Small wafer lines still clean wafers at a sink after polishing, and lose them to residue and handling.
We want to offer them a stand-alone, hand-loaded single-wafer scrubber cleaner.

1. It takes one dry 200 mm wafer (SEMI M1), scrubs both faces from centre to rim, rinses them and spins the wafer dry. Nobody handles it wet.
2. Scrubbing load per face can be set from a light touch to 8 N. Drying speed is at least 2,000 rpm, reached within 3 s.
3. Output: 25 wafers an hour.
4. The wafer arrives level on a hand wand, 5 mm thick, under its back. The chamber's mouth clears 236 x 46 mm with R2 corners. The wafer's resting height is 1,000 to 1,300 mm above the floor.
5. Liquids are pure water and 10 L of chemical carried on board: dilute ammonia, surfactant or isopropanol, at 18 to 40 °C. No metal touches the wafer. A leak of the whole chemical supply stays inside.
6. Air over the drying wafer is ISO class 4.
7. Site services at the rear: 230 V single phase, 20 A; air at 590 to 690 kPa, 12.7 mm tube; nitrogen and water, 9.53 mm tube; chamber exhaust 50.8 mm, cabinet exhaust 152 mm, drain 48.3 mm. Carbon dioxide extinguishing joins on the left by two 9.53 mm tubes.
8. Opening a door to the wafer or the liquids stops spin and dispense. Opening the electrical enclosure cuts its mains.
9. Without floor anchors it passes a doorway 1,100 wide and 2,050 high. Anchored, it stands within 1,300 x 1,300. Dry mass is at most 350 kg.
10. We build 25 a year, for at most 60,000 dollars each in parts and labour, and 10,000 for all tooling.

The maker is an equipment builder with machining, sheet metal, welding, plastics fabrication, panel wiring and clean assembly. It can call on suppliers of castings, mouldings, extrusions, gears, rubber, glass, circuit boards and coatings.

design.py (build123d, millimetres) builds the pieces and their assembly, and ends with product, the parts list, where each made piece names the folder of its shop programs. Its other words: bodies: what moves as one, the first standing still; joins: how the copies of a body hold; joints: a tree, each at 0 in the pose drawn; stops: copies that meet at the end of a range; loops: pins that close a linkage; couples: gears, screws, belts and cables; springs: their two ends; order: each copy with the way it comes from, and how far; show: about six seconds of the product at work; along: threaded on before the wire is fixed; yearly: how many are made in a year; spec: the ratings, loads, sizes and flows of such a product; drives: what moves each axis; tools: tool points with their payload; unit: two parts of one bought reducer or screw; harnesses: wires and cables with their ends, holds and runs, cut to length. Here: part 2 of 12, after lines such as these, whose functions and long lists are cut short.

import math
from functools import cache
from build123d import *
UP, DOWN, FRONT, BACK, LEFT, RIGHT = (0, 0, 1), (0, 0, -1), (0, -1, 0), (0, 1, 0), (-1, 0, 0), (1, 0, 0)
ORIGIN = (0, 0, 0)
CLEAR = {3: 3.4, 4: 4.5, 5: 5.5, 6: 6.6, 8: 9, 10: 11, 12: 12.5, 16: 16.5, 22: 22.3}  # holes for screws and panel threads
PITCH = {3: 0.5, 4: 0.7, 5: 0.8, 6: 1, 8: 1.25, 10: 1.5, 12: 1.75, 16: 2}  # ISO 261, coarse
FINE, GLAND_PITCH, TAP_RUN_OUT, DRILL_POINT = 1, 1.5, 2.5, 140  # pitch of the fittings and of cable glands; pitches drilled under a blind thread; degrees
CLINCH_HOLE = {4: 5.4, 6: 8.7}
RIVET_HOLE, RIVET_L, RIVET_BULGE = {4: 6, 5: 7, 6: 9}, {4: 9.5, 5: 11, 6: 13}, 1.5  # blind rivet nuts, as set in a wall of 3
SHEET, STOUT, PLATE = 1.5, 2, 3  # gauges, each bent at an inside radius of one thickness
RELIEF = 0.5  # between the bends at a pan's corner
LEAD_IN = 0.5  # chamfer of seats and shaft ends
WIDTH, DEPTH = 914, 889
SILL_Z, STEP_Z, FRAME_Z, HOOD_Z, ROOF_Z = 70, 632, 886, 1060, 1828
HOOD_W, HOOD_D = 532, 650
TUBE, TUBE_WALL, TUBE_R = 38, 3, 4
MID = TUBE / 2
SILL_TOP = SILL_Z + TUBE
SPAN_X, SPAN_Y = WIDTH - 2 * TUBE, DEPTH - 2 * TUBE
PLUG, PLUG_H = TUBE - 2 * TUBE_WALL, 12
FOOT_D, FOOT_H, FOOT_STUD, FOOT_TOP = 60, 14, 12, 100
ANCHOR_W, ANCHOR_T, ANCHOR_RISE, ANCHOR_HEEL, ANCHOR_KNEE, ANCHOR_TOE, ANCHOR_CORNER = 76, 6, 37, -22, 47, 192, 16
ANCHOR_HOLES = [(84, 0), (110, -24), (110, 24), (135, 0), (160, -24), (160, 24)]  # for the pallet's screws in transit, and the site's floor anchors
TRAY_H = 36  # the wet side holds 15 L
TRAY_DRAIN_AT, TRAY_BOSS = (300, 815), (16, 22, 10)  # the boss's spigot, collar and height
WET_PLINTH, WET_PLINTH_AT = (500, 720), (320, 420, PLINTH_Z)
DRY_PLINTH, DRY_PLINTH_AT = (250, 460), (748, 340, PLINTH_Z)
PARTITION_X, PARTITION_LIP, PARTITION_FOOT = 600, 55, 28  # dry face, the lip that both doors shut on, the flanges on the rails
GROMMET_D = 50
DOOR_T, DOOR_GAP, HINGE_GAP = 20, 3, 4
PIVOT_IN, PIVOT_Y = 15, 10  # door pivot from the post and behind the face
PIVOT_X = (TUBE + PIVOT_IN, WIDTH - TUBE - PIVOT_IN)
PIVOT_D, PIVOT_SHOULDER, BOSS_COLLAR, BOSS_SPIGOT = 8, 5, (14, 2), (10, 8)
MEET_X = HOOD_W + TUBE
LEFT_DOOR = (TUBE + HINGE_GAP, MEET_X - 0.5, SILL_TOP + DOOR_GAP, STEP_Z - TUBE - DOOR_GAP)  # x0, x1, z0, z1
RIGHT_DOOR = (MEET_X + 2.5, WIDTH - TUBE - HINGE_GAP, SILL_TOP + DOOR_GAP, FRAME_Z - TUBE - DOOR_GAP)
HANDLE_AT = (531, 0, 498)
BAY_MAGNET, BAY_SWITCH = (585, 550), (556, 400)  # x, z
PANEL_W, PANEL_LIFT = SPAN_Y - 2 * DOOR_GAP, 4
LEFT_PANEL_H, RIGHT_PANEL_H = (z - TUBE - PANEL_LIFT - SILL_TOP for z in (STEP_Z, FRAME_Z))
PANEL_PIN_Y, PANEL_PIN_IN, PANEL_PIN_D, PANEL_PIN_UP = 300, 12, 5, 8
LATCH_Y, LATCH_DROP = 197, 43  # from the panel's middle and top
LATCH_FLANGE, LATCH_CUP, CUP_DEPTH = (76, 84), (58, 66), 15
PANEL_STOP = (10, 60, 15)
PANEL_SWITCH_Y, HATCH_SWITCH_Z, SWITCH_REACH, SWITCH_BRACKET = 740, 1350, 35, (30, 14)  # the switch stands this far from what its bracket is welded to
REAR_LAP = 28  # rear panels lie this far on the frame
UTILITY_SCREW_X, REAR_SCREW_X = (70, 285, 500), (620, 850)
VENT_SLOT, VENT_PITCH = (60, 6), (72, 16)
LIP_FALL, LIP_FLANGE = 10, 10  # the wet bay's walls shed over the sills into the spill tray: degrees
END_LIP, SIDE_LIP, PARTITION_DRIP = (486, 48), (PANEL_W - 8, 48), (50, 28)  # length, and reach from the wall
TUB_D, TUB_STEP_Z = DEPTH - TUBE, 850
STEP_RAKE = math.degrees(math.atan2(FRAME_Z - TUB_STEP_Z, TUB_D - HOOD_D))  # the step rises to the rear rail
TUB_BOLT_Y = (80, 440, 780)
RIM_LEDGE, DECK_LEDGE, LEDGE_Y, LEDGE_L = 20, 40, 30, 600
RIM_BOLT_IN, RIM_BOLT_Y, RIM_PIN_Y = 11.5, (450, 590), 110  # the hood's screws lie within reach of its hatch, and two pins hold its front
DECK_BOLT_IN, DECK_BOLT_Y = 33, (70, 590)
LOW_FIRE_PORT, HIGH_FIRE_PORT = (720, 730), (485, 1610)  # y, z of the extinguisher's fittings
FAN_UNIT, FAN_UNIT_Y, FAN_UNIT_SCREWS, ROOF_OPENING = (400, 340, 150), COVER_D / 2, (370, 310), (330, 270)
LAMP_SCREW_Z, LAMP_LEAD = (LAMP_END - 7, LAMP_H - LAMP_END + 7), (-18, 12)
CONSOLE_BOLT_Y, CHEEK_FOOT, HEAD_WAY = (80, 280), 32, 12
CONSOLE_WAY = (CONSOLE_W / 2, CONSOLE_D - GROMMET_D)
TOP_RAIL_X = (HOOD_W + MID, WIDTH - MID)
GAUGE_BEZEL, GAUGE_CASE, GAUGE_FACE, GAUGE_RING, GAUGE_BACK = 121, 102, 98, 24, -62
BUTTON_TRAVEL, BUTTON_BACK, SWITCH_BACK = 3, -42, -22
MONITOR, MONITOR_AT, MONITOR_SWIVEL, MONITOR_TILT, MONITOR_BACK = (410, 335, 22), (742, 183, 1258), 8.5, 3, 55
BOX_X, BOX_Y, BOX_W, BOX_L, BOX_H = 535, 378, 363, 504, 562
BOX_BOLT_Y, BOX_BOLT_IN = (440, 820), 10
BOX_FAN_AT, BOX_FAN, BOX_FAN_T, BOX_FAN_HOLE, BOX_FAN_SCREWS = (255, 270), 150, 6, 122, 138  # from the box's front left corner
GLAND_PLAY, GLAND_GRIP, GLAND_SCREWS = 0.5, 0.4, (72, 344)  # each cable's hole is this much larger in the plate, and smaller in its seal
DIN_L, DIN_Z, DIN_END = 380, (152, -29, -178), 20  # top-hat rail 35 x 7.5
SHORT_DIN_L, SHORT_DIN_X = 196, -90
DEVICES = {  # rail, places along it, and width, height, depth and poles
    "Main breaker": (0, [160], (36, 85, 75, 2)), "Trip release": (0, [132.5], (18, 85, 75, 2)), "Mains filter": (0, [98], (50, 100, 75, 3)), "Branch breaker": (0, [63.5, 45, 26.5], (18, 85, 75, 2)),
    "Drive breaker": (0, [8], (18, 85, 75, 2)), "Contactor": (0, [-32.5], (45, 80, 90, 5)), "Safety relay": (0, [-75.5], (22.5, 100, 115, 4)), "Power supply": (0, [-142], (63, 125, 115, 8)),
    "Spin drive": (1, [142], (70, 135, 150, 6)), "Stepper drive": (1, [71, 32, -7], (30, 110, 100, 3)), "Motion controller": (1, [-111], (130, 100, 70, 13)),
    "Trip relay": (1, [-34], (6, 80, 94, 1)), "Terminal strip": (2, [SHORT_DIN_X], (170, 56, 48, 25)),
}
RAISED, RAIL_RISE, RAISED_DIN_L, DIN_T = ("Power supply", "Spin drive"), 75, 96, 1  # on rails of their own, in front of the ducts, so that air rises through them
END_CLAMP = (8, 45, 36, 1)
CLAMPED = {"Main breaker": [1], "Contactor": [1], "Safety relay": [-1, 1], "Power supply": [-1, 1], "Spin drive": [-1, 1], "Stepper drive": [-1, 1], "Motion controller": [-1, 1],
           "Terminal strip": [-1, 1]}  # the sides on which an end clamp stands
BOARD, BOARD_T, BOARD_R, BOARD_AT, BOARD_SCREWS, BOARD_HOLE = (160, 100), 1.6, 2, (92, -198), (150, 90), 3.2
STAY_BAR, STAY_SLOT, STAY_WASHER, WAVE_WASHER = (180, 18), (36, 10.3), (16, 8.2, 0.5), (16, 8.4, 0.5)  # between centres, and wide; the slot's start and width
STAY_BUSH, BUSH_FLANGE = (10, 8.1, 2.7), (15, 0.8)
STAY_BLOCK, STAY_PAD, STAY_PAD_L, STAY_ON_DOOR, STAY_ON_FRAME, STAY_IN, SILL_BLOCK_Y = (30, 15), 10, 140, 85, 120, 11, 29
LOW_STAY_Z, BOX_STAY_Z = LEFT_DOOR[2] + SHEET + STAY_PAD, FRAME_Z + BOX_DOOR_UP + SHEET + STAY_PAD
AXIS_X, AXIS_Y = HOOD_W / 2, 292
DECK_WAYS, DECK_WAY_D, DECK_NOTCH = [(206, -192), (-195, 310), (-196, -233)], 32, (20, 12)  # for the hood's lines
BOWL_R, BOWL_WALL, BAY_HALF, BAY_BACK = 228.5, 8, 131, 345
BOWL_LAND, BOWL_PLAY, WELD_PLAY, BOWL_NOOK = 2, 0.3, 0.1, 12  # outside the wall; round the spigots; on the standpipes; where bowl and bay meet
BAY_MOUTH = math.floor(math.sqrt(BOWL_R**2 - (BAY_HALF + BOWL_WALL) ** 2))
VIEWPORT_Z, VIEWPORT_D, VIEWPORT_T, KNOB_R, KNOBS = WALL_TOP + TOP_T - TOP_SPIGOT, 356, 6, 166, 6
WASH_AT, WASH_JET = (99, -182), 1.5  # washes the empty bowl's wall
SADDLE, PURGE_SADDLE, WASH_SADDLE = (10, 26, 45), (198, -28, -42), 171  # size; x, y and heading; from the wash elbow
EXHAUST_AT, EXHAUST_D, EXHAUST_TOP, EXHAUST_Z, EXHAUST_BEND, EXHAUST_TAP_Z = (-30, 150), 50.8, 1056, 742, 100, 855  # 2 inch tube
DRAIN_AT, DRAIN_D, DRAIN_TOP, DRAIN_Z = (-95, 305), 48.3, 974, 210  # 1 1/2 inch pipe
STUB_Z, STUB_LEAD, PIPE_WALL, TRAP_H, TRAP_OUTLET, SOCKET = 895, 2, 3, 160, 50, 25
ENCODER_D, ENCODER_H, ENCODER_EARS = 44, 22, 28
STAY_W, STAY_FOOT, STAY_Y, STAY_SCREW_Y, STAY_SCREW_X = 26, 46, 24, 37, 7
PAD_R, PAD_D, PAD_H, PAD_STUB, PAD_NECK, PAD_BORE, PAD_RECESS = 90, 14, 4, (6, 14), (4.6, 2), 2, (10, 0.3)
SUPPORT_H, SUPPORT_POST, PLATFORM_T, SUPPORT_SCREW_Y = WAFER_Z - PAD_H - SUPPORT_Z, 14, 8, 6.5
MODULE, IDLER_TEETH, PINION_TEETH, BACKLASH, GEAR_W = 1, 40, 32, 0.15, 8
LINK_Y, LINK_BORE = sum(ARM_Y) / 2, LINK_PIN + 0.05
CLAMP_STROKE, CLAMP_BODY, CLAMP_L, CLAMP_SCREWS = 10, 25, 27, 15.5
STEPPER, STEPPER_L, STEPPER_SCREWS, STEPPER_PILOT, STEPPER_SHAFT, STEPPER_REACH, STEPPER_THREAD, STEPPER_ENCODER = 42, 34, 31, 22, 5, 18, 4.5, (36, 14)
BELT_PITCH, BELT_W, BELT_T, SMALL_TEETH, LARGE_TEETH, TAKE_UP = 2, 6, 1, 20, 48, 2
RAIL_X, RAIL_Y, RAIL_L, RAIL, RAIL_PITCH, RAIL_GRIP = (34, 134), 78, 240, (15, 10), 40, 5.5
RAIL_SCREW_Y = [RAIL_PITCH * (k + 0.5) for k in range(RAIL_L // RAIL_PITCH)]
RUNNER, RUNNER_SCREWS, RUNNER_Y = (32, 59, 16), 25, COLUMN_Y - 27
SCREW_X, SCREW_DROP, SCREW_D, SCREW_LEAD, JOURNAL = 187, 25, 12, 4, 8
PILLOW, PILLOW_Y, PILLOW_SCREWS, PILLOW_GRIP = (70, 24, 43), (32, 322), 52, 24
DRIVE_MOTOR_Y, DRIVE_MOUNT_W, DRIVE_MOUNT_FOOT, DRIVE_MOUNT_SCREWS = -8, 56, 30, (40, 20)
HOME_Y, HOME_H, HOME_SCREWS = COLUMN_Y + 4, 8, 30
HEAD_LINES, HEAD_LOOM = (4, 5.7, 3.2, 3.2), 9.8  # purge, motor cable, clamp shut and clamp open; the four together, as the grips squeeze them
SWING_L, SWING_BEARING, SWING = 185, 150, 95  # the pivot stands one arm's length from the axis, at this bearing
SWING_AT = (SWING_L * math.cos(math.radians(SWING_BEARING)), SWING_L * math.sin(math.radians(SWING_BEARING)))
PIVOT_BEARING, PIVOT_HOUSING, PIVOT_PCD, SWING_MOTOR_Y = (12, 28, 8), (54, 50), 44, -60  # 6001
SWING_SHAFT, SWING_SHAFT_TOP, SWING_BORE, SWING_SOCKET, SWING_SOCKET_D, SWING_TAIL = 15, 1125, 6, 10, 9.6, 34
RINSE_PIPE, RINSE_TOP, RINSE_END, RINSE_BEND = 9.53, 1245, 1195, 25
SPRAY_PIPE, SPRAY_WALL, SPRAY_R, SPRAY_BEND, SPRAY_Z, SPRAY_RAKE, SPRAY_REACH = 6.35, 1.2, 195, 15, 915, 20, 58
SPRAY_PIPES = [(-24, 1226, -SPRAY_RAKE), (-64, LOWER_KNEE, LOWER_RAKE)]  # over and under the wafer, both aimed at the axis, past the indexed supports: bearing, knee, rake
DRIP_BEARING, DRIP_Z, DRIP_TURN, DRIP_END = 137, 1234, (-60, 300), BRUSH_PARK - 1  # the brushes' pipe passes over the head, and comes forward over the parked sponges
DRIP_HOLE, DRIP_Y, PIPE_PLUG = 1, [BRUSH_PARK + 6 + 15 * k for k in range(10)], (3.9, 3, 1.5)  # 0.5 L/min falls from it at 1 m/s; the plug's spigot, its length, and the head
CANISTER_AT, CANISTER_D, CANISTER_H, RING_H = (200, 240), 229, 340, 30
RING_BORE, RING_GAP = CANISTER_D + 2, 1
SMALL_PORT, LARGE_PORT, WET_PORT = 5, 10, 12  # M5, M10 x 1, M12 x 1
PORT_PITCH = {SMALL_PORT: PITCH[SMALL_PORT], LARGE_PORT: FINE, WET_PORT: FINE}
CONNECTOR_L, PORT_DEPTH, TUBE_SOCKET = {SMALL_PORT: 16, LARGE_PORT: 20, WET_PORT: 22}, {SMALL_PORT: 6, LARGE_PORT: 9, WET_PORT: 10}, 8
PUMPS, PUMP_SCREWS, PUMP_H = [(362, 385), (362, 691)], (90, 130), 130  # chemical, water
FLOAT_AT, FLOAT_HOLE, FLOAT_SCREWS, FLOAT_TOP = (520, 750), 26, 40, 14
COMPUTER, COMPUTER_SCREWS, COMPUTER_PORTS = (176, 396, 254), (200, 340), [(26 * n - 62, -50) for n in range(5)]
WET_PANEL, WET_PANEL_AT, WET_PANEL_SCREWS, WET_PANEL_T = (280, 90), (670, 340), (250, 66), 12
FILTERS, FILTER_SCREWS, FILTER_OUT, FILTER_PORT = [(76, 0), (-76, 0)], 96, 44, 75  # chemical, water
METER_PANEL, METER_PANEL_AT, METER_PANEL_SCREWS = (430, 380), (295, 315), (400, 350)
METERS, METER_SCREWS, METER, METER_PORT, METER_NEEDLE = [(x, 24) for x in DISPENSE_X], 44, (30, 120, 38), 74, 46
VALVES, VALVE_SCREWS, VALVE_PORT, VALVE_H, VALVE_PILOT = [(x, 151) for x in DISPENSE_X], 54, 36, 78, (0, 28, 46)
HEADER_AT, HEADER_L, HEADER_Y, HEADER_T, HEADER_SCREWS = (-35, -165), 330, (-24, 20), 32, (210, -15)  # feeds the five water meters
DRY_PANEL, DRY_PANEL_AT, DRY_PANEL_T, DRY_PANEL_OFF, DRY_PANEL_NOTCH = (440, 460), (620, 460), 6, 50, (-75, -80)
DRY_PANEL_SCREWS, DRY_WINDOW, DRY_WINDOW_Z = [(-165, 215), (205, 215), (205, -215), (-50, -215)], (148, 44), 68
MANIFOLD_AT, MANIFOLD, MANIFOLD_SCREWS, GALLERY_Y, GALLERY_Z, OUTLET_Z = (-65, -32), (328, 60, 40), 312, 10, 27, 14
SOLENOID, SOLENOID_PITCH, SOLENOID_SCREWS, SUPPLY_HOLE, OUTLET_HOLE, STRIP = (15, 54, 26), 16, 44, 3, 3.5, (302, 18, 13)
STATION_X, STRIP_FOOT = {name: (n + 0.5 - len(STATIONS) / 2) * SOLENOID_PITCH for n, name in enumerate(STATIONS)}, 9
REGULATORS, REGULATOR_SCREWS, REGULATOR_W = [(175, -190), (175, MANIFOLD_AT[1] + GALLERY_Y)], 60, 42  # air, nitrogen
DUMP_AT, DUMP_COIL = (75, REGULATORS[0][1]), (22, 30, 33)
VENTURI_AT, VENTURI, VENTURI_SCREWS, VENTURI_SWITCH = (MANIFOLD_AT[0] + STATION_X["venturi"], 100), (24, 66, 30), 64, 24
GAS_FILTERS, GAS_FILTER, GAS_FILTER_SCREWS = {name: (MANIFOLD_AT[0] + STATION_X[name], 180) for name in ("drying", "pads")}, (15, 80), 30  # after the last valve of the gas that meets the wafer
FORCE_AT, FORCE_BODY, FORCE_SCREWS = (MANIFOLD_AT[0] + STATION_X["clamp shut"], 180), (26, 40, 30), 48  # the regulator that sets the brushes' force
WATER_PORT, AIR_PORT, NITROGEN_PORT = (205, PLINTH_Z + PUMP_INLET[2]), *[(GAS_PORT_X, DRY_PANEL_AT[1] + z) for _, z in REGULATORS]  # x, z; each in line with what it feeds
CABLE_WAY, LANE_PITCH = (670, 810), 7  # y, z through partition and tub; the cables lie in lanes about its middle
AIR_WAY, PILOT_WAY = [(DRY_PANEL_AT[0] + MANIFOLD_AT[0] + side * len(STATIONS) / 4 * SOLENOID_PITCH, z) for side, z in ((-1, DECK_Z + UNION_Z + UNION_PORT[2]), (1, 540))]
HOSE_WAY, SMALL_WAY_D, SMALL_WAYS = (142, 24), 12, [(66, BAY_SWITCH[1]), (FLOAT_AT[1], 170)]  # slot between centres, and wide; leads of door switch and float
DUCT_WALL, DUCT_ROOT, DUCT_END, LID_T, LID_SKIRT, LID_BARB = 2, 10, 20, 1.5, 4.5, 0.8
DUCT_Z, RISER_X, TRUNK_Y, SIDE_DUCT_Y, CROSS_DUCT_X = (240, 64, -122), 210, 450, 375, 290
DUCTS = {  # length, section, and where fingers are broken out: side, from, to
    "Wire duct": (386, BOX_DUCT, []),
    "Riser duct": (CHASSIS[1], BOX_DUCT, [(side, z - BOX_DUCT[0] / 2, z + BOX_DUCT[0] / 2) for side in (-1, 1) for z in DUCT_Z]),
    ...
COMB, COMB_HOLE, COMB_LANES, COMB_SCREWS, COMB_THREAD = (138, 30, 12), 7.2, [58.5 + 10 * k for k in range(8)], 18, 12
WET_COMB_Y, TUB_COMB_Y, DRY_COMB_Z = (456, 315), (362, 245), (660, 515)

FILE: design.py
HOOD_PAIR_X, HOOD_PAIR_Z, BRUSH_PAIR, HOME_PAIR, SPIN_PAIR_X = (30, 51, 70), 1120, (476, 824), (490, 885), 405  # where the plug pairs meet; x, z
CORD_Y, CORD_END, CORD_BEND, CORD_JACKET = 950, (100, 1050), 250, 14  # the supply cord hangs behind the box and lies on the floor; its jacket reaches this far into the box
RACEWAY, RACEWAY_Z = 35, (1280, 1740)  # covers the cables in the hood's rear left corner


# Places and patterns


def at(point, way=UP):
    """A place whose z points along way; on a wall its y points up."""
    return Location(Plane(point, x_dir=RIGHT if way in (UP, DOWN) else Vector(UP).cross(Vector(way)), z_dir=way))


def aimed(where, x, z):
    return Location(Plane(where, x_dir=x, z_dir=z))


def grid(across, along=None, about=(0, 0)):
    """The corners of a screw pattern."""
    return [(about[0] + i * across / 2, about[1] + j * (along or across) / 2) for i in (-1, 1) for j in (-1, 1)]


def pair(apart, about=(0, 0)):
    return [(about[0] + i * apart / 2, about[1]) for i in (-1, 1)]


def ring(diameter, count, start=0):
    return [polar(diameter / 2, start + 360 * k / count) for k in range(count)]


def both(size):
    return -size / 2, size / 2


# Sockets and terminals
PLUGS = {  # the socket's mouth, its depth, and how far the plug stands out of it
    "M8": (8, 7, 30), "M12": (12, 9, 40), "M12 power": (12, 9, 46), "M17": (17, 10, 52),  # IEC 61076-2
    "C13": ((24.5, 16.5), 17, 44), "RJ45": ((12, 8.5), 13, 22), "USB-A": ((12.5, 5.1), 12, 24), "D-sub 15": ((19, 11), 6, 34), "D-sub 25": ((41, 11), 6, 34),  # IEC 60320, 60603-7, 62680, 60807
    "pluggable 5.08 4": ((20.7, 12), 8, 10), "pluggable 5.08 5": ((25.8, 12), 8, 10), "pluggable 3.81": ((16.4, 8), 6, 10), "Micro-Fit": ((4, 7), 6, 8), "Mini-Fit": ((31, 10), 9, 11), "ferrule": (4, 6, 5),
}
ANGLED_OUT, ANGLED_ASIDE = 24, 7.5  # the cable leaves an angled M12 plug this far out of the socket, and aside
SOCKET_L = 10  # of the threaded M8 and M12 sockets
STEPPER_SOCKET, ARM_ENCODER_SOCKET = at((-STEPPER / 2 - SOCKET_L, 0, -15), LEFT), at((-STEPPER_ENCODER[0] / 2 - SOCKET_L, 0, -STEPPER_L - 6), LEFT)  # of the arm's motor; the other two have leads
ENCODER_SOCKET = Rot(0, 0, 30) * at((ENCODER_D / 2 + SOCKET_L, 0, -13), RIGHT)
REED_SOCKET, REED = at((4 + SOCKET_L, 13, -30), RIGHT), (8, 10, 24)
DETECTOR_SOCKET, FAN_UNIT_SOCKET = at((0, 50 + SOCKET_L, 19), BACK), at((35 - FAN_UNIT[0] / 2, FAN_UNIT[1] / 2, -35), BACK)
LAMP_SOCKET = at((LAMP_LEAD[0], SOCKET_L, LAMP_LEAD[1]), BACK)
BOX_FAN_SOCKET, SWITCH_SOCKET = at((1 - BOX_FAN_HOLE / 2, 0, -25), LEFT), at((0, 0, SWITCH_BACK), DOWN)
VENTURI_SOCKET = at((-VENTURI[0] / 2 - SOCKET_L, 0, VENTURI[2] + VENTURI_SWITCH / 2), LEFT)
DUMP_SOCKET = at((0, -DUMP_COIL[1] / 2 - SOCKET_L, 2 * GALLERY_Z + 10), FRONT)
STRIP_SOCKET, STRIP_HEAD = aimed((-STRIP[0] / 2, 0, 44), UP, LEFT), (12, 72)
COMPUTER_SOCKETS = {name: (plug, aimed((*where, COMPUTER[2]), BACK, UP)) for where, (name, plug) in zip(COMPUTER_PORTS, (
    ("mains", "C13"), ("network", "RJ45"), ("keyboard", "USB-A"), ("video", "D-sub 15"), ("mouse", "USB-A")))}
MONITOR_BAY = (230, 110, 25)  # the recess in its back, in whose ceiling the sockets lie
MONITOR_SOCKETS = {plug: at((x, MONITOR_BAY[1], 12 - MONITOR_BACK), FRONT) for plug, x in (("C13", -70), ("D-sub 15", 85))}
GAUGE_TAILS, GAUGE_BLOCK, BUTTON_POLES, ISOLATOR_POLES = 20, (20, 10, 10), grid(9), (15, 30, -42)  # terminal block and barb either side of a gauge's middle; the isolator's pitch, faces and depth
GAUGE_POLES = [(x - GAUGE_TAILS, 0, GAUGE_BACK - GAUGE_BLOCK[2]) for x in (-6, 0, 6)]
DEVICE_SOCKETS = {
    "Motion controller": {"network": ("RJ45", at((-52, -15, 70))), "valves": ("D-sub 25", at((-5, -15, 70))), "out": ("RJ45", at((50, -15, 70)))},
    "Stepper drive": {"in": ("RJ45", at((0, 33.5, 100))), "out": ("RJ45", at((0, -2, 100))), "encoder": ("pluggable 3.81 4", at((0, -17, 100))), "motor": ("pluggable 5.08 5", at((0, -32, 100)))},
    "Spin drive": {"in": ("RJ45", at((-20, 30, 150))), "encoder": ("D-sub 15", at((12, -67.5, 90), FRONT)), "motor": ("pluggable 5.08 4", at((-18, -67.5, 55), FRONT))},
}
WAYS = {  # the terminal strip from front to rear, and the nets of its three levels; like nets are bridged, and the earth blocks clamp on the rail
    "console earth": ("PE",) * 3, "monitor": ("PC_L", "PC_N", "PE"), "computer": ("PC_L", "PC_N", "PE"), "filter fan": ("FAN_L", "FAN_N", "PE"), "frame earth": ("PE",) * 3, "tub earth": ("PE",) * 3,
    "fuse": ("24V", "24V_FUSED", "GND"), "drives 1": ("24V_DRIVES",) * 3, "drives 2": ("24V_DRIVES",) * 3, "stop 1": ("S11", "S12", "START"), "stop 2": ("S21", "S22", "S34"),
    **{way: (signal, feed or "24V_FUSED", "GND") for way, signal, feed in (
        ("off", "RELAY_ON", ""), ("gauge 1", "CHAMBER_EXHAUST", ""), ("gauge 2", "CABINET_EXHAUST", ""), ("vacuum switch", "VACUUM", ""), ("left door", "GUARD_1", ""),
        ("load door", "LOAD_DOOR", ""), ("flame detector", "FLAME", ""), ("left panel", "GUARD_2", "GUARD_1"))},
    "signal tower": ("RED", "AMBER", "GREEN"), "gate switch": ("GATE_SHUT", "24V_FUSED", "GND"), "hatch": ("BAY_DOOR", "GUARD_2", "GND"), "home switch": ("HOME", "24V_FUSED", "GND"),
    "float switch": ("FLOAT", "+24V", "GND"), "dump valve": ("DUMP", "24V_FUSED", "GND"),
}
TERMINALS = {  # the upper and the lower row from front to rear, level by level
    "Main breaker": (["N1 1"], ["N2 2"]), "Trip release": ([""], ["C1 C2"]), "Mains filter": (["- N2 L2"], ["PE N1 L1"]), "Branch breaker": (["N1 1"], ["N2 2"]), "Drive breaker": (["N1 1"], ["N2 2"]),
    "Contactor": (["A1 21 5 3 1"], ["A2 22 6 4 2"]), "Safety relay": (["A1 S33 13 23", "S11 S12"], ["A2 S34 14 24", "S21 S22"]), "Power supply": (["P1 P2 P3 P4 M1 M2 M3 M4"], ["- - - - - PE N L"]),
    "Spin drive": (["STO COM - PE N L"], [""]), "Stepper drive": (["M - P"], [""]), "Motion controller": (["- - - - - - - - - P M VP"], ["Q1 Q2 Q3 I7 I8 I9 I1 I2 I3 I4 I5 I6 COM"]),
    "Trip relay": (["A1", "P", "M"], ["14", "11", "A2"]), "Terminal strip": ([""] * 3, [""] * 3),
}

# The cables that leave the electrical box
SENSOR_CABLE, PAIR_CABLE, LAMP_CABLE, CORD, BOND = ("3x0.25 PUR cable", 4.3), ("2x0.34 PUR cable", 4.3), ("4x0.25 PUR cable", 4.7), ("3x0.75 mains cable", 5.7), ("4 mm2 green-yellow flex", 4.2)
STEPPER_CABLE, FLEX_CABLE = ("4x0.34 screened cable", HEAD_LINES[1]), ("4x0.34 screened robot cable", HEAD_LINES[1])
FIELD = {  # from the terminal strip: kind and diameter, and column and row in the trunk
    "console earth": (BOND, -2, 2), "monitor": (CORD, 0, 2), "computer": (CORD, -1, -1), "filter fan": (CORD, 2, -1), "frame earth": (BOND, -2, -1), "tub earth": (BOND, -2, -2),
    "off": (("14x0.34 control cable", 8.5), 0, 0.6), "vacuum switch": (SENSOR_CABLE, 2, 1.5), "left door": (SENSOR_CABLE, 0, -1), "load door": (SENSOR_CABLE, -2, 0),
    "flame detector": (SENSOR_CABLE, 1, -1), "left panel": (SENSOR_CABLE, 0, -1), "signal tower": (LAMP_CABLE, 2, 0), "gate switch": (PAIR_CABLE, -1, -1), "hatch": (SENSOR_CABLE, 1, 0),
    "home switch": (SENSOR_CABLE, -1, 0), "float switch": (PAIR_CABLE, 3, -2), "dump valve": (PAIR_CABLE, 3, -1),
}
PLUGGED = {  # from a socket of controller or drive: kind and diameter, and x, y in the gland plate
    "network": (("Cat6 patch cable", 5.5), 653, 467), "valves": (("25x0.14 control cable", 7.5), 653, 514),
    "brush": (STEPPER_CABLE, 653, 640), "traverse": (STEPPER_CABLE, 653, 654), "spin": (("4x0.75 screened servo cable 600 V", 7), 642, 696), "encoder": (("8x0.14 screened twisted-pair cable", 5.5), 642, 710),
    "arm": (STEPPER_CABLE, 653, 672), "arm encoder": (("4x0.14 screened twisted-pair cable", 4.7), 653, 684),
}
GLAND_ROWS = (636, 622)  # neighbouring ways take them in turn
GLAND_AT = {
    **{way: (GLAND_ROWS[pole % 2], BOX_Y + BOX_L / 2 + middle + (pole + 0.5 - poles / 2) * width / poles)
       for pole, way in enumerate(WAYS) if way in FIELD for _, (middle,), (width, _, _, poles) in [DEVICES["Terminal strip"]]},
    **{name: (x, y) for name, (_, x, y) in PLUGGED.items()},
}
KINDS = {name: kind for name, (kind, *_) in {**FIELD, **PLUGGED}.items()}
FIELD_SIZES = {size: [name for name, (_, d) in KINDS.items() if d == size] for _, size in KINDS.values()}

# Patterns that two pieces and their screws share
GLAND_BOLTS = grid(*GLAND_SCREWS) + grid(GLAND_SCREWS[0], GLAND_SCREWS[1] / 3)
BOX_BOLTS = [(x, y) for x in (TOP_RAIL_X[0] + BOX_BOLT_IN, TOP_RAIL_X[1] - BOX_BOLT_IN) for y in BOX_BOLT_Y]
DIN_SCREWS = [spot for z in DIN_Z[:2] for spot in pair(DIN_L - DIN_END, (0, z))] + pair(SHORT_DIN_L - DIN_END, (SHORT_DIN_X, DIN_Z[2]))
RAISED_SCREWS = [spot for kind in RAISED for rail, (x,), _ in [DEVICES[kind]] for spot in pair(RAISED_DIN_L - DIN_END, (x, DIN_Z[rail]))]
DIN_SCREWS = [spot for spot in DIN_SCREWS if spot not in RAISED_SCREWS]  # a pillar holds that end
DUCT_BOLTS = {name: pair(length - 2 * DUCT_END) + [(0, 0)] * (length > 500) for name, (length, _, _) in DUCTS.items()}
DUCT_SCREWS = [(x, z) for z in DUCT_Z for x, _ in DUCT_BOLTS["Wire duct"]] + [(x, z) for x in both(2 * RISER_X) for z, _ in DUCT_BOLTS["Riser duct"]]
FILTER_BOLTS = [spot for about in FILTERS for spot in pair(FILTER_SCREWS, about)]
BOARD_BOLTS = grid(*BOARD_SCREWS) + [(0, y) for y in both(BOARD_SCREWS[1])]
BOARD_POSTS = [(BOARD_AT[0] + x, BOARD_AT[1] + y) for x, y in BOARD_BOLTS]
END_CLAMPS = {(DEVICES[kind][0], x + side * (DEVICES[kind][2][0] + END_CLAMP[0] + 1) / 2): kind for kind, sides in CLAMPED.items() for x in DEVICES[kind][1] for side in sides}
DRY_SCREWS = [spot for about in (*REGULATORS, DUMP_AT) for spot in pair(REGULATOR_SCREWS, about)] + pair(VENTURI_SCREWS, VENTURI_AT) + pair(FORCE_SCREWS, FORCE_AT)
DRY_SCREWS += [spot for about in GAS_FILTERS.values() for spot in pair(GAS_FILTER_SCREWS, about)]
SOLENOID_BOLTS = [(x, y) for x in STATION_X.values() for y in both(SOLENOID_SCREWS)]
METER_BOLTS = [spot for about in METERS for spot in pair(METER_SCREWS, about)] + [spot for about in VALVES for spot in pair(VALVE_SCREWS, about)]
HEADER_BOLTS = pair(HEADER_SCREWS[0], (HEADER_AT[0], HEADER_AT[1] + HEADER_SCREWS[1]))
RIM_HOLES = [(RIM_BOLT_IN, along) for y in RIM_BOLT_Y for along in both(2 * (y - LEDGE_Y) - LEDGE_L)]  # for either hand
DECK_BOLTS = [spot for y in DECK_BOLT_Y for spot in pair(HOOD_W - 2 * (SHEET + DECK_BOLT_IN), (0, y - AXIS_Y))]
KNOB_AT = ring(2 * KNOB_R, KNOBS, 180 / KNOBS)
WASH_PLACE = Location(Plane((*WASH_AT, 0), x_dir=Vector(DECK_WAYS[2]) - Vector(WASH_AT), z_dir=UP))  # the elbow faces its hose's way through the deck
SADDLE_PLACES = [Pos(*PURGE_SADDLE[:2]) * Rot(0, 0, PURGE_SADDLE[2]), WASH_PLACE * Pos(WASH_SADDLE, 0)]
SPRAY_AT = [polar(SPRAY_R, bearing) for bearing, *_ in SPRAY_PIPES] + [polar(SPRAY_R, DRIP_BEARING)]
STAY_BOLTS = pair(2 * STAY_SCREW_X, (0, STAY_SCREW_Y))
SUPPORT_BOLTS = grid(2 * PAD_R, 2 * SUPPORT_SCREW_Y) + grid(2 * SUPPORT_SCREW_Y, 2 * PAD_R)
CLAMP_BOLTS = grid(CLAMP_SCREWS, about=(LINK_Y, 0))
RAIL_BOLTS = [(x, RAIL_Y + y) for x in RAIL_X for y in RAIL_SCREW_Y]
RUNNER_BOLTS = [spot for x in RAIL_X for spot in grid(RUNNER_SCREWS, about=(x, RUNNER_Y))]
PILLOW_BOLTS = [spot for y in PILLOW_Y for spot in pair(PILLOW_SCREWS, (SCREW_X, y + PILLOW[1] / 2))]
DRIVE_MOUNT_BOLTS = pair(DRIVE_MOUNT_SCREWS[0], (SCREW_X, DRIVE_MOTOR_Y + DRIVE_MOUNT_SCREWS[1]))
HOME_BOLTS = pair(HOME_SCREWS, (SCREW_X, HOME_Y))
PIVOT_BOLTS = [(SWING_AT[0] + x, SWING_AT[1] + y) for x, y in ring(PIVOT_PCD, 3, 90)]

# Bent tubes: outside, wall, bend radius, and the corners of the centre line
DUCT_DROP, RINSE_START = EXHAUST_Z - STUB_Z, SWING_SHAFT_TOP - SWING_SOCKET
DUCT_RUN = (EXHAUST_D, STOUT, EXHAUST_BEND, ORIGIN, (0, 0, DUCT_DROP), (0, DEPTH - AXIS_Y - EXHAUST_AT[1], DUCT_DROP))
RINSE_RUN = (RINSE_PIPE, 1.6, RINSE_BEND, *[(0, y, z - RINSE_START) for y, z in ((0, RINSE_START), (0, RINSE_TOP), (-SWING_L, RINSE_TOP), (-SWING_L, RINSE_END))])
UPPER_SPRAY_RUN, LOWER_SPRAY_RUN = (
    (SPRAY_PIPE, SPRAY_WALL, SPRAY_BEND, ORIGIN, (0, 0, knee - SPRAY_Z), (-reach, 0, knee - SPRAY_Z + rise))
    for _, knee, rake in SPRAY_PIPES for reach, rise in [polar(SPRAY_REACH, rake)])
DRIP_FOOT = Vector(*SPRAY_AT[2], SPRAY_Z)
BRUSH_SPRAY_RUN = (SPRAY_PIPE, SPRAY_WALL, SPRAY_BEND, ORIGIN, *[Vector(x, y, DRIP_Z) - DRIP_FOOT for x, y in (SPRAY_AT[2], DRIP_TURN, (0, DRIP_TURN[1]), (0, DRIP_END))])
DRIP_HOLES = [Vector(0, y, DRIP_Z - SPRAY_PIPE / 2) - DRIP_FOOT for y in DRIP_Y]


# Features that many pieces share


def block(xs, ys, zs, mode=Mode.ADD):
    with Locations((min(xs), min(ys), min(zs))):
        Box(abs(xs[1] - xs[0]), abs(ys[1] - ys[0]), abs(zs[1] - zs[0]), align=Align.MIN, mode=mode)

def boss(diameter, spots, way, length, mode=Mode.ADD):
    with Locations(*[at(spot, way) for spot in spots]):
        Cylinder(diameter / 2, length, align=(Align.CENTER, Align.CENTER, Align.MIN), mode=mode)


def drill(diameter, spots, way, depth):
    boss(diameter, spots, way, depth, Mode.SUBTRACT)


def tap(size, spots, way, depth, pitch=None):
    """Blind threads, with the run-out and the point of the tapping drill."""
    pitch = pitch or PITCH[size]
    core, floor = (size - pitch) / 2, depth + TAP_RUN_OUT * pitch
    with BuildPart(mode=Mode.PRIVATE) as hole:
        turned((0, 0), (size / 2, 0), (size / 2, depth), (core, depth), (core, floor), (0, floor + core / math.tan(math.radians(DRILL_POINT / 2))))
    with Locations(*[at(spot, way) for spot in spots]):
        add(hole.part, mode=Mode.SUBTRACT)


def ports(thread, spots, way):
    """Tapped seats for tube connectors."""
    tap(thread, spots, way, PORT_DEPTH[thread], PORT_PITCH[thread])


def plug_sizes(plug):
    return PLUGS.get(plug) or PLUGS.get(plug.rpartition(" ")[0], (0, 0, 0))


def plug_seat(plug, mouth):
    """The socket for this plug: a threaded stub or a recess, round the insert that carries the contacts."""
    size, depth, _ = plug_sizes(plug)
    behind = (Align.CENTER, Align.CENTER, Align.MAX)
    with Locations(mouth):
        if isinstance(size, tuple):
            Box(*size, depth, align=behind, mode=Mode.SUBTRACT)
            Box(size[0] * 2 / 3, size[1] / 4, depth, align=behind)
        else:
            Cylinder(size / 2, SOCKET_L + 1, align=behind)
            Cylinder(size / 2 - 1.5, depth, align=behind, mode=Mode.SUBTRACT)
            Cylinder(size / 5, depth, align=behind)


def lead_in(piece, *rims, size=LEAD_IN):
    """Chamfers the circular edges given by (diameter, z)."""
    circles = piece.edges().filter_by(GeomType.CIRCLE)
    chamfer([min(circles, key=lambda e: abs(2 * e.radius - diameter) + (e.arc_center - Vector(0, 0, z)).length) for diameter, z in rims], size)


def pierce(diameter, spots, reach=500):
    """Holes right through, along z."""
    drill(diameter, [(x, y, -reach) for x, y in spots], UP, 2 * reach)


def slab(size, radius, zs, about=(0, 0), plane=Plane.XY, mode=Mode.ADD):
    """A rectangle with round corners, between two heights over the plane."""
    with BuildSketch(plane.offset(min(zs)), mode=Mode.PRIVATE) as outline:
        with Locations(about):
            RectangleRounded(size[0], size[1], radius) if radius else Rectangle(size[0], size[1])
    extrude(outline.sketch, abs(zs[1] - zs[0]), dir=plane.z_dir, mode=mode)


def window(size, radius, zs, about=(0, 0), plane=Plane.XY):
    slab(size, radius, zs, about, plane, Mode.SUBTRACT)


def obround(length, width, zs, about=(0, 0), angle=0, plane=Plane.XY, mode=Mode.ADD):
    with BuildSketch(plane.offset(min(zs)), mode=Mode.PRIVATE) as outline:
        with Locations(about):
            SlotCenterToCenter(length, width, rotation=angle)
    extrude(outline.sketch, abs(zs[1] - zs[0]), dir=plane.z_dir, mode=mode)


def hexagon(flats, zs, mode=Mode.ADD):
    with BuildSketch(Plane.XY.offset(min(zs)), mode=Mode.PRIVATE) as outline:
        RegularPolygon(flats / 2, 6, major_radius=False)
    extrude(outline.sketch, abs(zs[1] - zs[0]), mode=mode)


def vents(columns, rows, about=(0, 0), plane=Plane.XY):
    with BuildSketch(plane, mode=Mode.PRIVATE) as slots:
        with Locations(about), GridLocations(*VENT_PITCH, columns, rows):
            SlotOverall(*VENT_SLOT)
    extrude(slots.sketch, PLATE, both=True, mode=Mode.SUBTRACT)


def outline_of(points, plane=Plane.XY):
    """A polygon; a third number rounds that corner."""
    with BuildSketch(plane, mode=Mode.PRIVATE) as outline:
        Polygon(*[p[:2] for p in points], align=None)
        for x, y, radius in (p for p in points if len(p) == 3):
            fillet(outline.vertices().sort_by_distance((x, y, 0))[0], radius)
    return outline.sketch


def turned(*points, mode=Mode.ADD):
    """Revolves a half section of (radius, z) about z."""
    revolve(outline_of(points, Plane.XZ), Axis.Z, mode=mode)


def stepped(start, *steps, mode=Mode.ADD):
    """A shaft or bore along z from start, by (diameter, end of that step)."""
    points, z = [(0, start)], start
    for diameter, end in steps:
        points += [(diameter / 2, z), (diameter / 2, end)]
        z = end
    turned(*points, (0, z), mode=mode)


def folded(plane, path, thickness, span):
    """Bent sheet between two heights over the plane. The metal lies left of the path; inside radius one thickness."""
    path = [Vector(*p) for p in path]
    lefts = [Vector(UP).cross(b - a).normalized() for a, b in zip(path, path[1:])]
    near, far = [], []
    for point, before, after in zip(path, [lefts[0], *lefts], [*lefts, lefts[-1]]):
        other, turn = point + (before + after) * (thickness / (1 + before.dot(after))), before.cross(after).Z
        radii = [(), ()] if abs(turn) < 1e-6 else [(2 * thickness,), (thickness,)][:: 1 if turn > 0 else -1]
        near.append((point.X, point.Y, *radii[0]))
        far.append((other.X, other.Y, *radii[1]))
    extrude(outline_of(near + far[::-1], plane.offset(min(span))), abs(span[1] - span[0]), dir=plane.z_dir)


def channel(plane, width, depth, thickness, span):
    """A U with its outer face on z = 0 and its legs down."""
    folded(plane, [(width / 2, -depth), (width / 2, 0), (-width / 2, 0), (-width / 2, -depth)], thickness, span)


def pan(width, height, depth, thickness=SHEET):
    """A panel with four flanges and relieved corners."""
    channel(Plane.XZ, width, depth, thickness, both(height - 4 * thickness - 2 * RELIEF))
    channel(Plane.YZ, height, depth, thickness, both(width - 4 * thickness - 2 * RELIEF))


def box_tube(plane, length):
    slab((TUBE, TUBE), TUBE_R, (0, length), plane=plane)
    window((PLUG, PLUG), TUBE_R - TUBE_WALL, (0, length), plane=plane)


def tube(outside, inside, length, start=0):
    turned((inside / 2, start), (outside / 2, start), (outside / 2, start + length), (inside / 2, start + length))


def bent_tube(outside, wall, radius, *path):
    with BuildLine(mode=Mode.PRIVATE) as run:
        FilletPolyline(*path, radius=radius)
    with BuildSketch(Plane(path[0], z_dir=Vector(path[1]) - Vector(path[0])), mode=Mode.PRIVATE) as section:
        Circle(outside / 2)
        Circle(outside / 2 - wall, mode=Mode.SUBTRACT)
    sweep(section.sketch, run.wire())


def spur_teeth(teeth, zs):
    """Involute teeth of 20 degrees, the first on +x."""
    pitch, pressure = MODULE * teeth / 2, math.radians(20)
    base, root, tip = pitch * math.cos(pressure), pitch - 1.25 * MODULE, pitch + MODULE

    def half(radius):
        roll = math.acos(min(base / radius, 1))
        return math.degrees((math.pi * MODULE / 2 - BACKLASH) / (2 * pitch) + math.tan(pressure) - pressure - math.tan(roll) + roll)

    flank = [max(base, root) + (tip - max(base, root)) * k / 4 for k in range(5)]
    with BuildSketch(Plane.XY.offset(zs[0]), mode=Mode.PRIVATE) as wheel:
        with BuildLine():
            for middle in (360 * k / teeth for k in range(teeth)):
                for side in (-1, 1):
                    Spline(*[polar(r, middle + side * half(r)) for r in flank])
                    if base > root:
                        Line(polar(root, middle + side * half(root)), polar(base, middle + side * half(root)))
                CenterArc((0, 0), tip, middle - half(tip), 2 * half(tip))
                CenterArc((0, 0), root, middle + half(root), 360 / teeth - 2 * half(root))
        make_face()
    extrude(wheel.sketch, zs[1] - zs[0], dir=UP)


def keyhole(grow):
    """The plan of bowl and brush bay, grown outward from their inside."""
    with BuildSketch(mode=Mode.PRIVATE) as plan:
        Circle(BOWL_R + grow)
        with Locations((0, (BAY_BACK + grow) / 2)):
            RectangleRounded(2 * (BAY_HALF + grow), BAY_BACK + grow, BOWL_WALL + grow)
    return plan.sketch


def bowl_end(rim, spigot):
    """Floor or top: the wall's edge lies on z = 0, between the rim and the spigot that locates it."""
    with BuildSketch() as plan:
        add(keyhole(BOWL_WALL + BOWL_LAND))
        fillet(plan.vertices().filter_by(lambda v: BAY_MOUTH < v.Y < BOWL_R), BOWL_NOOK)
    extrude(plan.sketch, rim)
    with BuildSketch() as plug:
        add(keyhole(-BOWL_PLAY))
        with Locations(*pair(2 * BAY_HALF + BOWL_WALL, (0, (BAY_MOUTH + BOWL_R) / 2))):
            SlotCenterToCenter(BOWL_R - BAY_MOUTH, BOWL_WALL + 2 * BOWL_PLAY, rotation=90, mode=Mode.SUBTRACT)
    extrude(plug.sketch, spigot)


def door_middle(door):
    return (door[0] + door[1]) / 2, 0, (door[2] + door[3]) / 2


def door_pan(door, pivot_x):
    width, height = door[1] - door[0], door[3] - door[2]
    pan(width, height, DOOR_T)
    drill(PIVOT_D + 0.2, [(pivot_x - door_middle(door)[0], -height / 2, -PIVOT_Y)], BACK, height)


def side_pan(height):
    pan(PANEL_W, height, DOOR_T)
    for spot in pair(2 * LATCH_Y, (0, height / 2 - LATCH_DROP)):
        window((LATCH_CUP[0] + 0.4, LATCH_CUP[1] + 0.4), 4, (-SHEET, 0), spot)
    drill(PANEL_PIN_D + 1, [(x, -height / 2, -PANEL_PIN_IN) for x in both(2 * PANEL_PIN_Y)], BACK, SHEET)


def cup(piece, flange, size, depth, proud):
    """A drawn pocket let into a panel, with a bevelled flange proud of its face."""
    slab(flange, 2, (0, proud))
    chamfer(piece.edges().group_by(Axis.Z)[-1], proud - 1)
    slab(size, 4, (-depth, 0))
    window([side - 2 * SHEET for side in size], 5, (SHEET - depth, proud))


def angle_bar(leg, length=LEDGE_L):
    extrude(outline_of([(0, 0), (leg, 0), (leg, -PLATE), (PLATE, -PLATE), (PLATE, -leg), (0, -leg)], Plane.XZ), length / 2, both=True)


def pulley_radius(teeth):
    """Under the belt, whose cords lie on the pitch circle."""
    return round(teeth * BELT_PITCH / math.tau - 0.25, 2)


# Frame


def make_corner_post():
    with BuildPart() as post:
        box_tube(Plane.XY, FRAME_Z - SILL_Z)
    return post.part


def make_short_post():
    with BuildPart() as post:
        box_tube(Plane.XY, STEP_Z - SILL_Z)
    return post.part


def make_riser():
    with BuildPart() as post:
        box_tube(Plane.XY, FRAME_Z - STEP_Z + TUBE)
    return post.part


def make_mullion():
    with BuildPart() as post:
        box_tube(Plane.XY, FRAME_Z - TUBE - SILL_TOP)
    return post.part


def make_front_sill():
    with BuildPart() as rail:
        box_tube(Plane.YZ, SPAN_X)
        drill(BOSS_SPIGOT[0], [(x - TUBE, PIVOT_Y - MID, MID) for x in PIVOT_X], DOWN, TUBE_WALL)  # door pivots
    return rail.part


def make_step_rail():
    with BuildPart() as rail:
        box_tube(Plane.YZ, HOOD_W - TUBE)
        drill(BOSS_SPIGOT[0], [(PIVOT_IN, PIVOT_Y - MID, -MID)], UP, TUBE_WALL)  # door pivot
    return rail.part


def make_head_rail():
    with BuildPart() as rail:
        box_tube(Plane.YZ, WIDTH - TUBE - MEET_X)
        drill(BOSS_SPIGOT[0], [(PIVOT_X[1] - MEET_X, PIVOT_Y - MID, -MID)], UP, TUBE_WALL)  # door pivot
    return rail.part


def make_rear_sill():
    with BuildPart() as rail:
        box_tube(Plane.YZ, SPAN_X)
        drill(RIVET_HOLE[5], [(x - TUBE, MID, 0) for x in UTILITY_SCREW_X + REAR_SCREW_X], FRONT, TUBE_WALL)
    return rail.part


def make_rear_step_rail():
    with BuildPart() as rail:
        box_tube(Plane.YZ, HOOD_W - TUBE)
        drill(RIVET_HOLE[5], [(x - TUBE, MID, 0) for x in UTILITY_SCREW_X], FRONT, TUBE_WALL)
    return rail.part


def make_rear_top_rail():
    with BuildPart() as rail:
        box_tube(Plane.YZ, SPAN_X)
        drill(RIVET_HOLE[5], [(x - TUBE, MID, 0) for x in REAR_SCREW_X], FRONT, TUBE_WALL)
    return rail.part


def make_side_sill():
    with BuildPart() as rail:
        box_tube(Plane.YZ, SPAN_Y)
    return rail.part


def make_tub_rail():
    with BuildPart() as rail:
        box_tube(Plane.ZX, SPAN_Y)
        drill(RIVET_HOLE[6], [(0, y - TUBE, MID) for y in TUB_BOLT_Y], DOWN, TUBE_WALL)
    return rail.part


def make_top_rail():
    with BuildPart() as rail:
        box_tube(Plane.ZX, SPAN_Y)
        pierce(CLEAR[6], [(0, y - TUBE) for y in CONSOLE_BOLT_Y])
        drill(HEAD_WAY, [(0, y - TUBE, -MID) for y in CONSOLE_BOLT_Y], UP, TUBE_WALL)  # the heads pass the lower wall
        drill(RIVET_HOLE[5], [(x, y - TUBE, MID) for x in both(2 * BOX_BOLT_IN) for y in BOX_BOLT_Y], DOWN, TUBE_WALL)  # for either hand
    return rail.part


def make_foot_plug():
    with BuildPart() as plug:
        slab((PLUG - 0.1, PLUG - 0.1), 2, (0, PLUG_H))
        pierce(FOOT_STUD, [(0, 0)])  # M12
    return plug.part


def make_pivot_boss():
    with BuildPart() as seat:
        stepped(-BOSS_SPIGOT[1], (BOSS_SPIGOT[0] - WELD_PLAY, 0), BOSS_COLLAR)
        pierce(6, [(0, 0)])  # M6
    return seat.part


def make_post_cap():
    with BuildPart() as cap:
        slab((PLUG - 0.1, PLUG - 0.1), 2, (0, PLATE))
    return cap.part


def make_panel_stop():
    with BuildPart() as stop:
        block(both(PANEL_STOP[0]), both(PANEL_STOP[1]), (-PANEL_STOP[2], 0))
    return stop.part


def make_switch_bracket():  # origin on the switch's seat
    width, foot = SWITCH_BRACKET
    with BuildPart() as bracket:
        folded(Plane.YZ, [(SWITCH_REACH, -foot), (SWITCH_REACH, 0), (-width / 2, 0)], SHEET, both(width))
        pierce(CLEAR[12], [(0, 0)])
    return bracket.part


def make_spill_tray():  # origin under its middle
    front, rear = both(SPAN_Y)
    with BuildPart() as tray:
        folded(Plane.YZ, [(front, TRAY_H), (front, 0), (rear, 0), (rear, TRAY_H)], STOUT, both(SPAN_X))
        pierce(TRAY_BOSS[0] + WELD_PLAY, [(TRAY_DRAIN_AT[0] - WIDTH / 2, TRAY_DRAIN_AT[1] - DEPTH / 2)])
    return tray.part


def make_tray_wall():  # welded tight into each end of the tray, and as a dam under the partition
    front, rear = both(SPAN_Y - 2 * STOUT)
    with BuildPart() as wall:
        extrude(outline_of([(front, TRAY_H), (front, STOUT, STOUT), (rear, STOUT, STOUT), (rear, TRAY_H)]), STOUT, dir=UP)
    return wall.part


def make_tray_boss():  # flush with the tray's floor
    spigot, collar, height = TRAY_BOSS
    with BuildPart() as seat:
        stepped(-height, (collar, 0), (spigot, STOUT))
        pierce(LARGE_PORT, [(0, 0)])  # M10 x 1
    return seat.part


def make_wet_plinth():
    x0, y0, _ = WET_PLINTH_AT
    with BuildPart() as plinth:
        pan(*WET_PLINTH, TRAY_H, PLATE)
        pierce(RIVET_HOLE[6], [spot for x, y in PUMPS for spot in grid(*PUMP_SCREWS, (x - x0, y - y0))])
        pierce(FLOAT_HOLE, [(FLOAT_AT[0] - x0, FLOAT_AT[1] - y0), (CANISTER_AT[0] - x0, CANISTER_AT[1] - y0)])
        pierce(RIVET_HOLE[4], pair(FLOAT_SCREWS, (FLOAT_AT[0] - x0, FLOAT_AT[1] - y0)))
    return plinth.part


def make_dry_plinth():
    with BuildPart() as plinth:
        channel(Plane.XZ, DRY_PLINTH[0], TRAY_H, PLATE, both(DRY_PLINTH[1]))
        pierce(RIVET_HOLE[5], grid(*COMPUTER_SCREWS))
    return plinth.part


def make_canister_ring():
    with BuildPart() as hoop:
        tube(RING_BORE + 2 * STOUT, RING_BORE, RING_H)
        block((0, CANISTER_D), both(RING_GAP), (0, RING_H), Mode.SUBTRACT)
    return hoop.part


def make_partition():
    height, corner = FRAME_Z - TUBE - SILL_TOP, 2 * SHEET + RELIEF
    panels = grid(*WET_PANEL_SCREWS, WET_PANEL_AT) + grid(*METER_PANEL_SCREWS, METER_PANEL_AT) + [(DRY_PANEL_AT[0] + y, DRY_PANEL_AT[1] + z) for y, z in DRY_PANEL_SCREWS]
    combs = [(y, PILOT_WAY[1] + z) for y in WET_COMB_Y for z in both(COMB_SCREWS)] + [spot for z in DRY_COMB_Z for spot in pair(COMB_SCREWS, (CONSOLE_WAY[1], z))]
    with BuildPart() as wall:
        folded(Plane.XZ, [(-PARTITION_FOOT, 0), (0, 0), (0, height), (-PARTITION_FOOT, height)], SHEET, (TUBE_R - DEPTH, -DOOR_T - corner))
        folded(Plane.XY, [(-PARTITION_LIP, DOOR_T), (0, DOOR_T), (0, TUBE)], SHEET, (corner, height - corner))
        block((-PARTITION_LIP, 0), (DOOR_T, DOOR_T + corner), (LEFT_DOOR[3] - SILL_TOP, height), Mode.SUBTRACT)
        drill(GROMMET_D, [(0, CABLE_WAY[0], CABLE_WAY[1] - SILL_TOP)], LEFT, SHEET)
        drill(SMALL_WAY_D, [(0, y, z - SILL_TOP) for y, z in SMALL_WAYS], LEFT, SHEET)
        for y, z in (AIR_WAY, PILOT_WAY):
            obround(*HOSE_WAY, (-SHEET, 0), (y, z - SILL_TOP), plane=Plane.YZ, mode=Mode.SUBTRACT)
        drill(CLINCH_HOLE[4], [(0, TRUNK_Y + y, CABLE_WAY[1] - SILL_TOP) for y, _ in DUCT_BOLTS["Trunk duct"]], LEFT, SHEET)
        drill(CLEAR[4], [(0, y, z - SILL_TOP) for y, z in combs], LEFT, SHEET)
        drill(CLEAR[5], [(0, y, z - SILL_TOP) for y, z in panels], LEFT, SHEET)
        for (x, z), thread in ((BAY_MAGNET, 4), (BAY_SWITCH, 12)):
            drill(CLEAR[thread], [(x - PARTITION_X, DOOR_T, z - SILL_TOP)], BACK, SHEET)
    return wall.part


def make_anchor_bracket():
    with BuildPart() as bracket:
        folded(Plane.XZ, [(ANCHOR_HEEL, ANCHOR_RISE), (ANCHOR_KNEE, ANCHOR_RISE), (ANCHOR_KNEE, 0), (ANCHOR_TOE, 0)], ANCHOR_T, both(ANCHOR_W))
        heel, *_, toe = bracket.edges().filter_by(Axis.Z).group_by(Axis.X)
        chamfer(heel + toe, ANCHOR_CORNER)
        pierce(CLEAR[12], [(0, 0)])
        pierce(CLEAR[8], ANCHOR_HOLES)
    return bracket.part


# Doors and panels: the outer face lies on z = 0, y is up


def make_left_door():
    x, _, z = door_middle(LEFT_DOOR)
    with BuildPart() as door:
        door_pan(LEFT_DOOR, PIVOT_X[0])
        pierce(CLEAR[22], [(HANDLE_AT[0] - x, HANDLE_AT[2] - z)])
    return door.part


def make_right_door():
    with BuildPart() as door:
        door_pan(RIGHT_DOOR, PIVOT_X[1])
    return door.part


def make_door_stay():  # the slot's end stops the door
    (length, width), (start, slot) = STAY_BAR, STAY_SLOT
    end = length - (slot - STAY_BUSH[0]) / 2
    with BuildPart() as stay:
        obround(length, width, (0, PLATE), (length / 2, 0))
        obround(end - start, slot, (0, PLATE), ((start + end) / 2, 0), mode=Mode.SUBTRACT)
        pierce(slot, [(0, 0)])
    return stay.part


def stay_block(height, length=STAY_BLOCK[0]):
    slab((length, STAY_BLOCK[1]), 0, (-height, 0))
    pierce(6, [(0, 0)])  # M6


def make_stay_pad():  # spreads the stay's pull along a door's lower flange
    with BuildPart() as pad:
        stay_block(STAY_PAD, STAY_PAD_L)
    return pad.part


def make_sill_block():
    with BuildPart() as seat:
        stay_block(LOW_STAY_Z - SILL_TOP)
    return seat.part


def make_box_block():
    with BuildPart() as seat:
        stay_block(BOX_STAY_Z - FRAME_Z - STOUT)
    return seat.part


def make_left_panel():
    with BuildPart() as panel:
        side_pan(LEFT_PANEL_H)
    return panel.part


def make_right_panel():
    with BuildPart() as panel:
        side_pan(RIGHT_PANEL_H)
    return panel.part


def make_utility_panel():
    with BuildPart() as panel:
        slab((HOOD_W - TUBE + REAR_LAP, STEP_Z - SILL_Z - 2 * (TUBE - REAR_LAP)), 3, (-SHEET, 0), ((HOOD_W + TUBE) / 2, (STEP_Z - SILL_Z) / 2))
        pierce(CLEAR[5], [(x, z) for x in UTILITY_SCREW_X for z in (MID, STEP_Z - SILL_Z - MID)])
        pierce(CLEAR[16], [(WATER_PORT[0], WATER_PORT[1] - SILL_Z)])
        pierce(DRAIN_D + 1.7, [(AXIS_X + DRAIN_AT[0], DRAIN_Z - SILL_Z)])
    return panel.part


def make_rear_panel():
    width = WIDTH - TUBE - MEET_X
    with BuildPart() as panel:
        slab((width + REAR_LAP, FRAME_Z - SILL_Z - 2 * (TUBE - REAR_LAP)), 3, (-SHEET, 0), (width / 2, (FRAME_Z - SILL_Z) / 2))
        pierce(CLEAR[5], [(x - MEET_X, z) for x in REAR_SCREW_X for z in (MID, FRAME_Z - SILL_Z - MID)])
        pierce(CLEAR[16], [(x - MEET_X, z - SILL_Z) for x, z in (AIR_PORT, NITROGEN_PORT)])
        vents(3, 8, (width / 2, STEP_Z))
    return panel.part


def drip_lip(length, reach):
    """Seal-welded along its upper edge to the wall on z = 0; y is up."""
    folded(Plane.YZ, [(-LIP_FLANGE, 0), (0, 0), (-reach * math.tan(math.radians(LIP_FALL)), reach)], SHEET, both(length))


def make_end_drip_lip():  # on the left door and the utility panel
    with BuildPart() as lip:
        drip_lip(*END_LIP)
    return lip.part


def make_side_drip_lip():
    with BuildPart() as lip:
        drip_lip(*SIDE_LIP)
    return lip.part


def make_partition_drip_lip():
    with BuildPart() as lip:
        drip_lip(*PARTITION_DRIP)
    return lip.part


# Tub: origin at its front left bottom corner

STEP_PLANE = Plane(ORIGIN, x_dir=RIGHT, z_dir=Vector(UP).rotate(Axis.X, STEP_RAKE))


def tub_step_notch():
    notch = [(HOOD_D, TUB_STEP_Z), (TUB_D - 2 * SHEET, FRAME_Z), (TUB_D, FRAME_Z), (TUB_D, HOOD_Z), (HOOD_D, HOOD_Z)]
    extrude(outline_of([(y, z - STEP_Z) for y, z in notch], Plane.YZ), HOOD_W, dir=RIGHT, mode=Mode.SUBTRACT)


def make_tub_front():
    with BuildPart() as shell:
        folded(Plane.XY, [(0, TUB_D), (0, 0), (HOOD_W, 0)], SHEET, (0, HOOD_Z - STEP_Z))
        tub_step_notch()
        drill(CLEAR[16], [(0, LOW_FIRE_PORT[0], LOW_FIRE_PORT[1] - STEP_Z)], RIGHT, SHEET)
    return shell.part
